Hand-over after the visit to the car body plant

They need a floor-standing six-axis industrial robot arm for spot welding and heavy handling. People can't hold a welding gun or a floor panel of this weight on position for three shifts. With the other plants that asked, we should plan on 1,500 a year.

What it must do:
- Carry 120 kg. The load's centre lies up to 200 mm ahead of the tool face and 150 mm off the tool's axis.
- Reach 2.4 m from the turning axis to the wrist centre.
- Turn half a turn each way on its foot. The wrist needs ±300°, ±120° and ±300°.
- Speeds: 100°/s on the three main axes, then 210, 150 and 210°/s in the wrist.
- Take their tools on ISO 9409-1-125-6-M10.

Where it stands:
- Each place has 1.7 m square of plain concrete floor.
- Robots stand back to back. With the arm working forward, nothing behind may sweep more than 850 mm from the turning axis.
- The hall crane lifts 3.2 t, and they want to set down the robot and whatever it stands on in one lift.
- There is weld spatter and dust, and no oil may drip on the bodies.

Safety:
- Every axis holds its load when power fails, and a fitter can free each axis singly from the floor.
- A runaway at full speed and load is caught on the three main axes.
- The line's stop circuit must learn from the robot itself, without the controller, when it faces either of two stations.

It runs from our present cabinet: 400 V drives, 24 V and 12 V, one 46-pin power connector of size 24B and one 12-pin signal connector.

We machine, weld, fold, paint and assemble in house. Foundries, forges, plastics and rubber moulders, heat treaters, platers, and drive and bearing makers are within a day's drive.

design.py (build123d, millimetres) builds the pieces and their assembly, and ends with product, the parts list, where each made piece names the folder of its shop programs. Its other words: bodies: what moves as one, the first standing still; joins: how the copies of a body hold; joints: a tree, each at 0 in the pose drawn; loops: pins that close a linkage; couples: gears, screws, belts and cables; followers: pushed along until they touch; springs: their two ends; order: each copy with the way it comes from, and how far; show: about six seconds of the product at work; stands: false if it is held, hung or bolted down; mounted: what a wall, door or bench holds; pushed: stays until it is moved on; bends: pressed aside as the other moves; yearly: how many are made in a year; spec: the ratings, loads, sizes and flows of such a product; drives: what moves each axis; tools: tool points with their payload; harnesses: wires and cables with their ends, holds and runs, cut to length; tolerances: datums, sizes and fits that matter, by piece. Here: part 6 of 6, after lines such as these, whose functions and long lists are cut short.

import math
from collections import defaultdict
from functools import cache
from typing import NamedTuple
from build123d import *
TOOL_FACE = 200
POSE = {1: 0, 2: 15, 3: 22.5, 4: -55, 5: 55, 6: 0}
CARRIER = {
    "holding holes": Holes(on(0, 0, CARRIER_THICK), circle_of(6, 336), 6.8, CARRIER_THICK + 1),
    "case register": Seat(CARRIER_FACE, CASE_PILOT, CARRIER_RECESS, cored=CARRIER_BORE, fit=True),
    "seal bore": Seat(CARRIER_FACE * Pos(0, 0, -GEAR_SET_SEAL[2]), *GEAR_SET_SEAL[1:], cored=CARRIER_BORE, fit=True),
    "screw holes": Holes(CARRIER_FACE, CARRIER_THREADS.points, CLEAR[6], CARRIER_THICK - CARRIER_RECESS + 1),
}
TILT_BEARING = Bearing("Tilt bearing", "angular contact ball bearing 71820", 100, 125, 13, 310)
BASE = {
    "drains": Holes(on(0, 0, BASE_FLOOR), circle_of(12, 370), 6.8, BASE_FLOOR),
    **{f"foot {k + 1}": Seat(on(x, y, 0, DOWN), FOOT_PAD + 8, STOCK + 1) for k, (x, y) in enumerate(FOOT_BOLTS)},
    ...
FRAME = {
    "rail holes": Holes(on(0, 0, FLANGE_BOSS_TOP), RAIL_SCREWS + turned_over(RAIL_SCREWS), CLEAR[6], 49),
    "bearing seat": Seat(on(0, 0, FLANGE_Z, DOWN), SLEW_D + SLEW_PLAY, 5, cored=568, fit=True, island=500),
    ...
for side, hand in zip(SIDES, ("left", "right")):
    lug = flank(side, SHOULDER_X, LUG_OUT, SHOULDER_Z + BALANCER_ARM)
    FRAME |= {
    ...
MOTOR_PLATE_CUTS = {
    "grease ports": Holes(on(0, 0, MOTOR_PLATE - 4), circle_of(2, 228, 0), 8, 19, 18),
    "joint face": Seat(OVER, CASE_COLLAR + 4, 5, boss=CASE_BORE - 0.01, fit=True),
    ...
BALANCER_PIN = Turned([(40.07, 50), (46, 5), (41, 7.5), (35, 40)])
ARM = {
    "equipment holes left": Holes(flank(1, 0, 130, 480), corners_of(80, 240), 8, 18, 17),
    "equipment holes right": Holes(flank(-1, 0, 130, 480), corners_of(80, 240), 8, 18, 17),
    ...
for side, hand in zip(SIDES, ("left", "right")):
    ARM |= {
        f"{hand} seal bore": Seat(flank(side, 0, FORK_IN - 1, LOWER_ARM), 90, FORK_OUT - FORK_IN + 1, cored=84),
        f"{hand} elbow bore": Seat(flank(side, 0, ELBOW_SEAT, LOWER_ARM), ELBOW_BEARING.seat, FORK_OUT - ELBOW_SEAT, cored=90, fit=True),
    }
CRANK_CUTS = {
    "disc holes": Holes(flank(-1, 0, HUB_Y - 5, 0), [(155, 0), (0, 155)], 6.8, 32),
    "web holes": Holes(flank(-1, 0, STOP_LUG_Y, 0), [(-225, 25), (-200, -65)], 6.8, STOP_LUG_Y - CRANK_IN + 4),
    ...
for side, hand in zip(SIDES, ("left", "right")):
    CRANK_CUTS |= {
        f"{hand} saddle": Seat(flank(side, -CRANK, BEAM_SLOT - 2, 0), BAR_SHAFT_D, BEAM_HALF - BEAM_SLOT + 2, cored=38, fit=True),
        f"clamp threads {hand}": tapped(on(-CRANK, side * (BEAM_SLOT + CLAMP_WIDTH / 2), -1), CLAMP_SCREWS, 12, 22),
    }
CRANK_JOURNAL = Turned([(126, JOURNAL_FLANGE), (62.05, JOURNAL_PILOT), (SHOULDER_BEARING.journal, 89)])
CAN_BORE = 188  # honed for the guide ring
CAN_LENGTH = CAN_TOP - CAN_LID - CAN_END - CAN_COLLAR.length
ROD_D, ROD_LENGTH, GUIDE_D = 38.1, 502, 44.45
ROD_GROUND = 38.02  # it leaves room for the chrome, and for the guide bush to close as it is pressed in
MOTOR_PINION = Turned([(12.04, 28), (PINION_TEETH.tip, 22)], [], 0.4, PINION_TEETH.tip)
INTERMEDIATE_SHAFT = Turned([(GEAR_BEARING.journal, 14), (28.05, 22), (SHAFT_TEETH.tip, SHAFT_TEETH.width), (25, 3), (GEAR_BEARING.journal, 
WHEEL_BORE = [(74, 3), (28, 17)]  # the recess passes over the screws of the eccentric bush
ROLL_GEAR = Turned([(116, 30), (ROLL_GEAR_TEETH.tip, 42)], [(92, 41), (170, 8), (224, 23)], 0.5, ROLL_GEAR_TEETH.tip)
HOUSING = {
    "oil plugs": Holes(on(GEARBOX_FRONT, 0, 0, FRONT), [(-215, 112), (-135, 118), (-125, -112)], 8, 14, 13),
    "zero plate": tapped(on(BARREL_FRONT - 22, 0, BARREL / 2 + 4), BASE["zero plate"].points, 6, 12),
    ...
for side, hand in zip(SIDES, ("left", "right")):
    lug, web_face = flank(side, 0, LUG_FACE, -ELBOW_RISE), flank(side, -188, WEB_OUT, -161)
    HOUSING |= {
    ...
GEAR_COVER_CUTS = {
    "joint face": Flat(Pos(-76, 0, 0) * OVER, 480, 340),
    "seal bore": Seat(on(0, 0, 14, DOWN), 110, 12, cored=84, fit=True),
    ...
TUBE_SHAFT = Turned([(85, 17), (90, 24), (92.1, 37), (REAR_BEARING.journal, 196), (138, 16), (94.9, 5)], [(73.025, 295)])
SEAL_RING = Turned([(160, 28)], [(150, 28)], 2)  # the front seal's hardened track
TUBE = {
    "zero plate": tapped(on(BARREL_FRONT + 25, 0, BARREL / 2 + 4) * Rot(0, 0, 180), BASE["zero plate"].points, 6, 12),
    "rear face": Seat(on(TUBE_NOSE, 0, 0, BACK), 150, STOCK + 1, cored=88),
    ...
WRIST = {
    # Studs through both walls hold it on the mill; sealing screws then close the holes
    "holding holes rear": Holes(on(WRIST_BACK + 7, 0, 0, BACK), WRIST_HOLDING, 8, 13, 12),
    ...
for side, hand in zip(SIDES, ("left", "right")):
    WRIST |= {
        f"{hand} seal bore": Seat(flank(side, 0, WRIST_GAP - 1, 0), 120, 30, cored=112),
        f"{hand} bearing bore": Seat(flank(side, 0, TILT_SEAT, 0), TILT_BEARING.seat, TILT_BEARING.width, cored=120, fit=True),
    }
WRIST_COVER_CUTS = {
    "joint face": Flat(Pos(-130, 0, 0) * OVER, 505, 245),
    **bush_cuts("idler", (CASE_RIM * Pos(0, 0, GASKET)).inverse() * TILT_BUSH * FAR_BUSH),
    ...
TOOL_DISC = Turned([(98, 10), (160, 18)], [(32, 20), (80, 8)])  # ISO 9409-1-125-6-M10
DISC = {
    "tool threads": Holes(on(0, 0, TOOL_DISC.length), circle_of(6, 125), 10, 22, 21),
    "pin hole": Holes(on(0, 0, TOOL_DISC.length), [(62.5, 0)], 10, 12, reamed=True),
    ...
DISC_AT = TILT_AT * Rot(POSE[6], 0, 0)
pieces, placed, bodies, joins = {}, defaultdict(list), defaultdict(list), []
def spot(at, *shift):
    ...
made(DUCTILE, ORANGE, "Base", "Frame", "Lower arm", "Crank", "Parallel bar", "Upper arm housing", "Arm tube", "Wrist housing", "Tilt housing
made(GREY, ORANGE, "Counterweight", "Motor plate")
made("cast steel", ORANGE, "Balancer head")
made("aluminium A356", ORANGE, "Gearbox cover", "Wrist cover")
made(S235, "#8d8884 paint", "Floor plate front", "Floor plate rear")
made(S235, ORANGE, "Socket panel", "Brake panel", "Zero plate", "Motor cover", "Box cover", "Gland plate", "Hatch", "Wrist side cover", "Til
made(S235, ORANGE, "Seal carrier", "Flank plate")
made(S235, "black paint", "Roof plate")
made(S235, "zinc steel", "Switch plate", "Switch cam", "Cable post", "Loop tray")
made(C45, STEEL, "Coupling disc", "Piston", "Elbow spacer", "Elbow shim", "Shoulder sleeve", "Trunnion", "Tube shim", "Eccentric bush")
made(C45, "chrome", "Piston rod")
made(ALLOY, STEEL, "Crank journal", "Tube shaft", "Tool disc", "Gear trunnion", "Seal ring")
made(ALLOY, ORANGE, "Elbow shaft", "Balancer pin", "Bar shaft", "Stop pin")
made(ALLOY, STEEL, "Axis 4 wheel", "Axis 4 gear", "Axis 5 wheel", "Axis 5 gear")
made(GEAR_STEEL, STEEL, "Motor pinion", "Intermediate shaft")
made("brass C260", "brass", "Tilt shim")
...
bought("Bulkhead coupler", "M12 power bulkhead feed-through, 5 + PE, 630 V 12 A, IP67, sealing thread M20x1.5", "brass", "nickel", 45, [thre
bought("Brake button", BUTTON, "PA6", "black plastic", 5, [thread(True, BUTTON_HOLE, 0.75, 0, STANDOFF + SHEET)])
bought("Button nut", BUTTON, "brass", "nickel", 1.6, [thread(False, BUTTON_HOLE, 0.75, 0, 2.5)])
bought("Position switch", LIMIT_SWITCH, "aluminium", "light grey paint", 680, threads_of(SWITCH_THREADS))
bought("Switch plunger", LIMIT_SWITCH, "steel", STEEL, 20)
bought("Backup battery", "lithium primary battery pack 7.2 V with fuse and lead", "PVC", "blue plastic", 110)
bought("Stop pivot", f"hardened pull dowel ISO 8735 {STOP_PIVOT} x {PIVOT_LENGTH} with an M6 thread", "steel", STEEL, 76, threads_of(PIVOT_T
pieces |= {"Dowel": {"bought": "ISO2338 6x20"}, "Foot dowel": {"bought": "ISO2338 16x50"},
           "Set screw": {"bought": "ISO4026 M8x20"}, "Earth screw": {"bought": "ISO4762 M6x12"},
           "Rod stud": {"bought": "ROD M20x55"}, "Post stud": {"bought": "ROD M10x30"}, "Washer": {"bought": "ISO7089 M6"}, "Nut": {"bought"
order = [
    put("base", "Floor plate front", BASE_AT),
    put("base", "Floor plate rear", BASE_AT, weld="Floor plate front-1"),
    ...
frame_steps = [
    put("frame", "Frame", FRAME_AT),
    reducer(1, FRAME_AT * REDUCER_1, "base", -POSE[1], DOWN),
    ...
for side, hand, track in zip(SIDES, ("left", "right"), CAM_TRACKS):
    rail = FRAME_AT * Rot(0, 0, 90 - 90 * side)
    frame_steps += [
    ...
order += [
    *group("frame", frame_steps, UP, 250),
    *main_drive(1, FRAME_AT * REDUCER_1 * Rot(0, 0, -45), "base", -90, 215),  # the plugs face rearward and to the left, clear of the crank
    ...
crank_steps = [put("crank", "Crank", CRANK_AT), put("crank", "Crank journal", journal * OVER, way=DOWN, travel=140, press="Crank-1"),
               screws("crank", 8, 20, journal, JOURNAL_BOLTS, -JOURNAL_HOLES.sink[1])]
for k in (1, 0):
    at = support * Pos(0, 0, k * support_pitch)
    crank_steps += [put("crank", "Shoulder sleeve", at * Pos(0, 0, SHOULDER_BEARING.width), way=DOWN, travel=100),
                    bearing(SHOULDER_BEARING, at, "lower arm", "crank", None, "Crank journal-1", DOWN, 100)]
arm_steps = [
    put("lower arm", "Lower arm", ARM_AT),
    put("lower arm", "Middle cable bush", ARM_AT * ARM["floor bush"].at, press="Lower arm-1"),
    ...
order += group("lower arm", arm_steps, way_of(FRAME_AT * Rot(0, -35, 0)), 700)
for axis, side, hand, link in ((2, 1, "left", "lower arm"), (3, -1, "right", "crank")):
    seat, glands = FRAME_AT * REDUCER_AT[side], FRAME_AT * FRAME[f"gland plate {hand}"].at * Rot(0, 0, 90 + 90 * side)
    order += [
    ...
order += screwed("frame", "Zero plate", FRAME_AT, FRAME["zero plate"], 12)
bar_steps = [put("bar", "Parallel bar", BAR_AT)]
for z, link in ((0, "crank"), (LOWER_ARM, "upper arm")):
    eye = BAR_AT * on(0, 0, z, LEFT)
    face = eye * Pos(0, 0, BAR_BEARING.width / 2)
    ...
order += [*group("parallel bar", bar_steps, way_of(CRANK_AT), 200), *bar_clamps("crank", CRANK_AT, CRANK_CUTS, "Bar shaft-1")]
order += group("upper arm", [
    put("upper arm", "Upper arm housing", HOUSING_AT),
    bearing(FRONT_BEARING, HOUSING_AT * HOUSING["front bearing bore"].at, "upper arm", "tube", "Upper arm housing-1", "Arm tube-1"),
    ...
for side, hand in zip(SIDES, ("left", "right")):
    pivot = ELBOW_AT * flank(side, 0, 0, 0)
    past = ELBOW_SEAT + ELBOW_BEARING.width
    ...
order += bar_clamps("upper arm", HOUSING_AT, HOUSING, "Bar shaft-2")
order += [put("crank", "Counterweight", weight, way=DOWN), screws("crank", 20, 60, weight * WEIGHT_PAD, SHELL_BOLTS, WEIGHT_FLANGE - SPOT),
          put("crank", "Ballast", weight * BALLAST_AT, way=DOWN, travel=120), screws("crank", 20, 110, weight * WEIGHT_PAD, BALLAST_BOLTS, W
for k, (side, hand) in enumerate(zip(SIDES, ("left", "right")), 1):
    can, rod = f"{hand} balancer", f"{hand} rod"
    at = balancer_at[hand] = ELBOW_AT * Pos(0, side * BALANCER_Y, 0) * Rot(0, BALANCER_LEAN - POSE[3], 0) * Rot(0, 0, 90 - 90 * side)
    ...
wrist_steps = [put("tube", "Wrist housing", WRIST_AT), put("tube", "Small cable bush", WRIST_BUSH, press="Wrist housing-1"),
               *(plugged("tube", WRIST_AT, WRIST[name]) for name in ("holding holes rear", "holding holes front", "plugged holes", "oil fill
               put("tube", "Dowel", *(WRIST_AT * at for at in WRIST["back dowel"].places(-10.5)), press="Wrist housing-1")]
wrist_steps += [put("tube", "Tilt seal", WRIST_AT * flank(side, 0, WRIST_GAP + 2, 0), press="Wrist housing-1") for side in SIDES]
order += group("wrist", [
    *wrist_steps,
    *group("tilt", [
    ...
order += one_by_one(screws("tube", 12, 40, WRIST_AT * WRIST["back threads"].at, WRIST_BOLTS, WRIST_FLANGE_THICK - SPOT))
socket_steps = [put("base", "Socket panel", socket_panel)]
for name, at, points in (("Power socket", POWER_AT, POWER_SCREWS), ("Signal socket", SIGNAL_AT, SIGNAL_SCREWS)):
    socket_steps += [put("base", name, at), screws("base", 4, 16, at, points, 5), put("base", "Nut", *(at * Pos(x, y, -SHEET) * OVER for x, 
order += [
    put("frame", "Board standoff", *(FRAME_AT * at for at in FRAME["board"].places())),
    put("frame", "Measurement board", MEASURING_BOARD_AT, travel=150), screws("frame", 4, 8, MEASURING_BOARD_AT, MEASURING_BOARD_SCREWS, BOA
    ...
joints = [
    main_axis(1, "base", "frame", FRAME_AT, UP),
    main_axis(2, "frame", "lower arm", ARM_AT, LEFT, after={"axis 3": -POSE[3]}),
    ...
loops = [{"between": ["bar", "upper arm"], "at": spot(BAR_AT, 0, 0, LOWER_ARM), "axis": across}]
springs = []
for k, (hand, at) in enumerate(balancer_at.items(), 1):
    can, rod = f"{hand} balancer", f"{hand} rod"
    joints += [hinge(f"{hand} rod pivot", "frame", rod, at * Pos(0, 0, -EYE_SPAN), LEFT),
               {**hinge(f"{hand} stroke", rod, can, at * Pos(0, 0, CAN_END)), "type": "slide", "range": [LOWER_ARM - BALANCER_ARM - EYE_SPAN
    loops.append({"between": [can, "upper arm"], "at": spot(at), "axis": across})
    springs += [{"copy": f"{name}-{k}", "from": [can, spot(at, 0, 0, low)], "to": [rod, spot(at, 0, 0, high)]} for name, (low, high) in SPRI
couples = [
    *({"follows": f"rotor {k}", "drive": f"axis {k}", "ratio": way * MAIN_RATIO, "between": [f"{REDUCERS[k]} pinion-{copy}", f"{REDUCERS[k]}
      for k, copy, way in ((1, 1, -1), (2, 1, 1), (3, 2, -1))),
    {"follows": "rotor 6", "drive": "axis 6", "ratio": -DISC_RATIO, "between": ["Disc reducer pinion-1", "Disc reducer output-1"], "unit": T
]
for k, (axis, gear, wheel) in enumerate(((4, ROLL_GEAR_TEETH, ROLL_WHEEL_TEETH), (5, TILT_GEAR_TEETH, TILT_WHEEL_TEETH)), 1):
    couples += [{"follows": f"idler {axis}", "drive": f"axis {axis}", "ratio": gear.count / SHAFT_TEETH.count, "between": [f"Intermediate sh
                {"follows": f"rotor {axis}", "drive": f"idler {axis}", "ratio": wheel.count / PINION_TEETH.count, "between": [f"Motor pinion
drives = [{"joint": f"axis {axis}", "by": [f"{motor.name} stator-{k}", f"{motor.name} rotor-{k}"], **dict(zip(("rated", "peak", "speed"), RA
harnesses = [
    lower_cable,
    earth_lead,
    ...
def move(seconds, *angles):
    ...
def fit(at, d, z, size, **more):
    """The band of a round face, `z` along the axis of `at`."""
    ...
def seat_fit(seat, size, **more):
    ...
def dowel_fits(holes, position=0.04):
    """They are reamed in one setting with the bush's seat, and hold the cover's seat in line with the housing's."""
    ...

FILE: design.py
FITS = {
    "Base": [seat_fit(BASE["hub register"], "H7")],
    "Frame": [seat_fit(FRAME["reducer 1 bore"], "H7"), *(seat_fit(FRAME[f"{hand} bore"], "H7", position=0.09) for hand in ("left", "right"))],
    "Lower arm": [seat_fit(ARM[name], "H7", position=0.06) for name in ("hub register", "right support bore")],
    "Crank": [seat_fit(CRANK_CUTS[name], "H7", position=0.04) for name in ("hub register", "right journal bore")],
    "Motor plate": [seat_fit(MOTOR_PLATE_CUTS["motor bore"], "H6", position=0.02), seat_fit(MOTOR_PLATE_CUTS["joint face"], "h6", position=0.02)],
    "Gearbox cover": [seat_fit(GEAR_COVER_CUTS["seal bore"], "H8"), *dowel_fits(GEAR_COVER_CUTS["dowels"])],
    "Wrist housing": dowel_fits(WRIST["right dowels"]),
    "Wrist cover": dowel_fits(WRIST_COVER_CUTS["dowels"]),
    "Seal carrier": [seat_fit(CARRIER["case register"], "H7"), seat_fit(CARRIER["seal bore"], "H8")],
    "Upper arm housing": [seat_fit(HOUSING[f"{place} bearing bore"], "JS7") for place in ("front", "rear")] + dowel_fits(HOUSING["rear dowels"], 0.045),
    "Arm tube": [seat_fit(TUBE["rear journal"], "js6"), seat_fit(TUBE["rear ring seat"], "h6")],
    "Seal ring": [fit(Pos(), SEAL_RING.outside[0][0], 14, "h9", ra=0.4), fit(Pos(), SEAL_RING.bore[0][0], 14, "H6")],
    "Tube shaft": [fit(Pos(), TUBE_SHAFT.outside[0][0], 8, "h9", ra=0.4), fit(Pos(), TUBE_SHAFT.outside[2][0], 60, "h6")],
    "Axis 4 gear": [fit(Pos(), ROLL_GEAR.bore[0][0], 20, "H6")],
    "Motor pinion": [fit(Pos(), MOTOR_PINION.outside[0][0], 14, "h6")],
    "Intermediate shaft": [fit(Pos(), INTERMEDIATE_SHAFT.outside[1][0], 25, "h6")],
    **{f"Axis {axis} wheel": [fit(Pos(), WHEEL_BORE[1][0], 10, "H6")] for axis in (4, 5)},
    "Balancer pin": [fit(Pos(), BALANCER_PIN.outside[0][0], 20, "h6")],
    "Balancer tube": [fit(Pos(), CAN_BORE, CAN_LENGTH / 2, "H9", ra=0.4)],
    "Piston rod": [fit(Pos(), ROD_GROUND, ROD_LENGTH / 2, "h7", ra=0.4)],
    "Crank journal": [fit(Pos(), CRANK_JOURNAL.outside[1][0], 22, "h6")],
    "Trunnion": [fit(Pos(), TILT_BEARING.journal, 20, "h6")],
    # The rim, the recess and the pin hole locate the tool, ISO 9409-1
    "Tool disc": [fit(Pos(), TOOL_DISC.outside[1][0], 20, "h8"), fit(Pos(), TOOL_DISC.bore[1][0], 24, "H7"), fit(DISC["pin hole"].places()[0], DISC["pin hole"].d, -5, "H7")],
}

product = {
    "name": "Six-axis industrial robot arm, 2.4 m, 120 kg",
    "yearly": 1500,
    "pieces": pieces,
    "bodies": dict(bodies),
    "joins": joins,
    "joints": joints,
    "loops": loops,
    "couples": couples,
    "springs": springs,
    "followers": [
        {"joint": "stop pin", "between": ["Stop pin-1", "Frame-1"], "pushed": True},  # its bellows stands it up again
        *({"joint": f"plunger {k}", "between": [f"Switch plunger-{k}", f"Switch cam-{k}"], "toward": -1} for k in (1, 2)),
    ],
    "bends": [["Stop bellows-1", "Stop pin-1"]],
    "drives": drives,
    "tools": [{"on": "Tool disc-1", "at": spot(DISC_AT, TOOL_FACE, 0, 0), "payload_kg": 120}],
    "harnesses": harnesses,
    "order": order,
    "tolerances": {piece: {"features": features} for piece, features in FITS.items()},
    "show": [move(1.3, -60, 42, 40, 0, 50, 0), move(1, -60, 0, 0, 0, 90, 90), move(2, 125, -10, -12, 90, 30, 180), move(0.9, 125, 32, 5, 180, 5, 0), move(1.8, *POSE.values())],
    "stands": False,
    "mounted": ["Floor plate front-1", "Floor plate rear-1", *(f"Floor anchor-{k}" for k in range(1, 5))],
    # 1,870 kg of robot and 895 kg of floor plate
    "spec": {"grams": 2765000, "volts": 400, "watts": 6000, "mates": [["Tool disc-1", "PCD 125"]]},
}
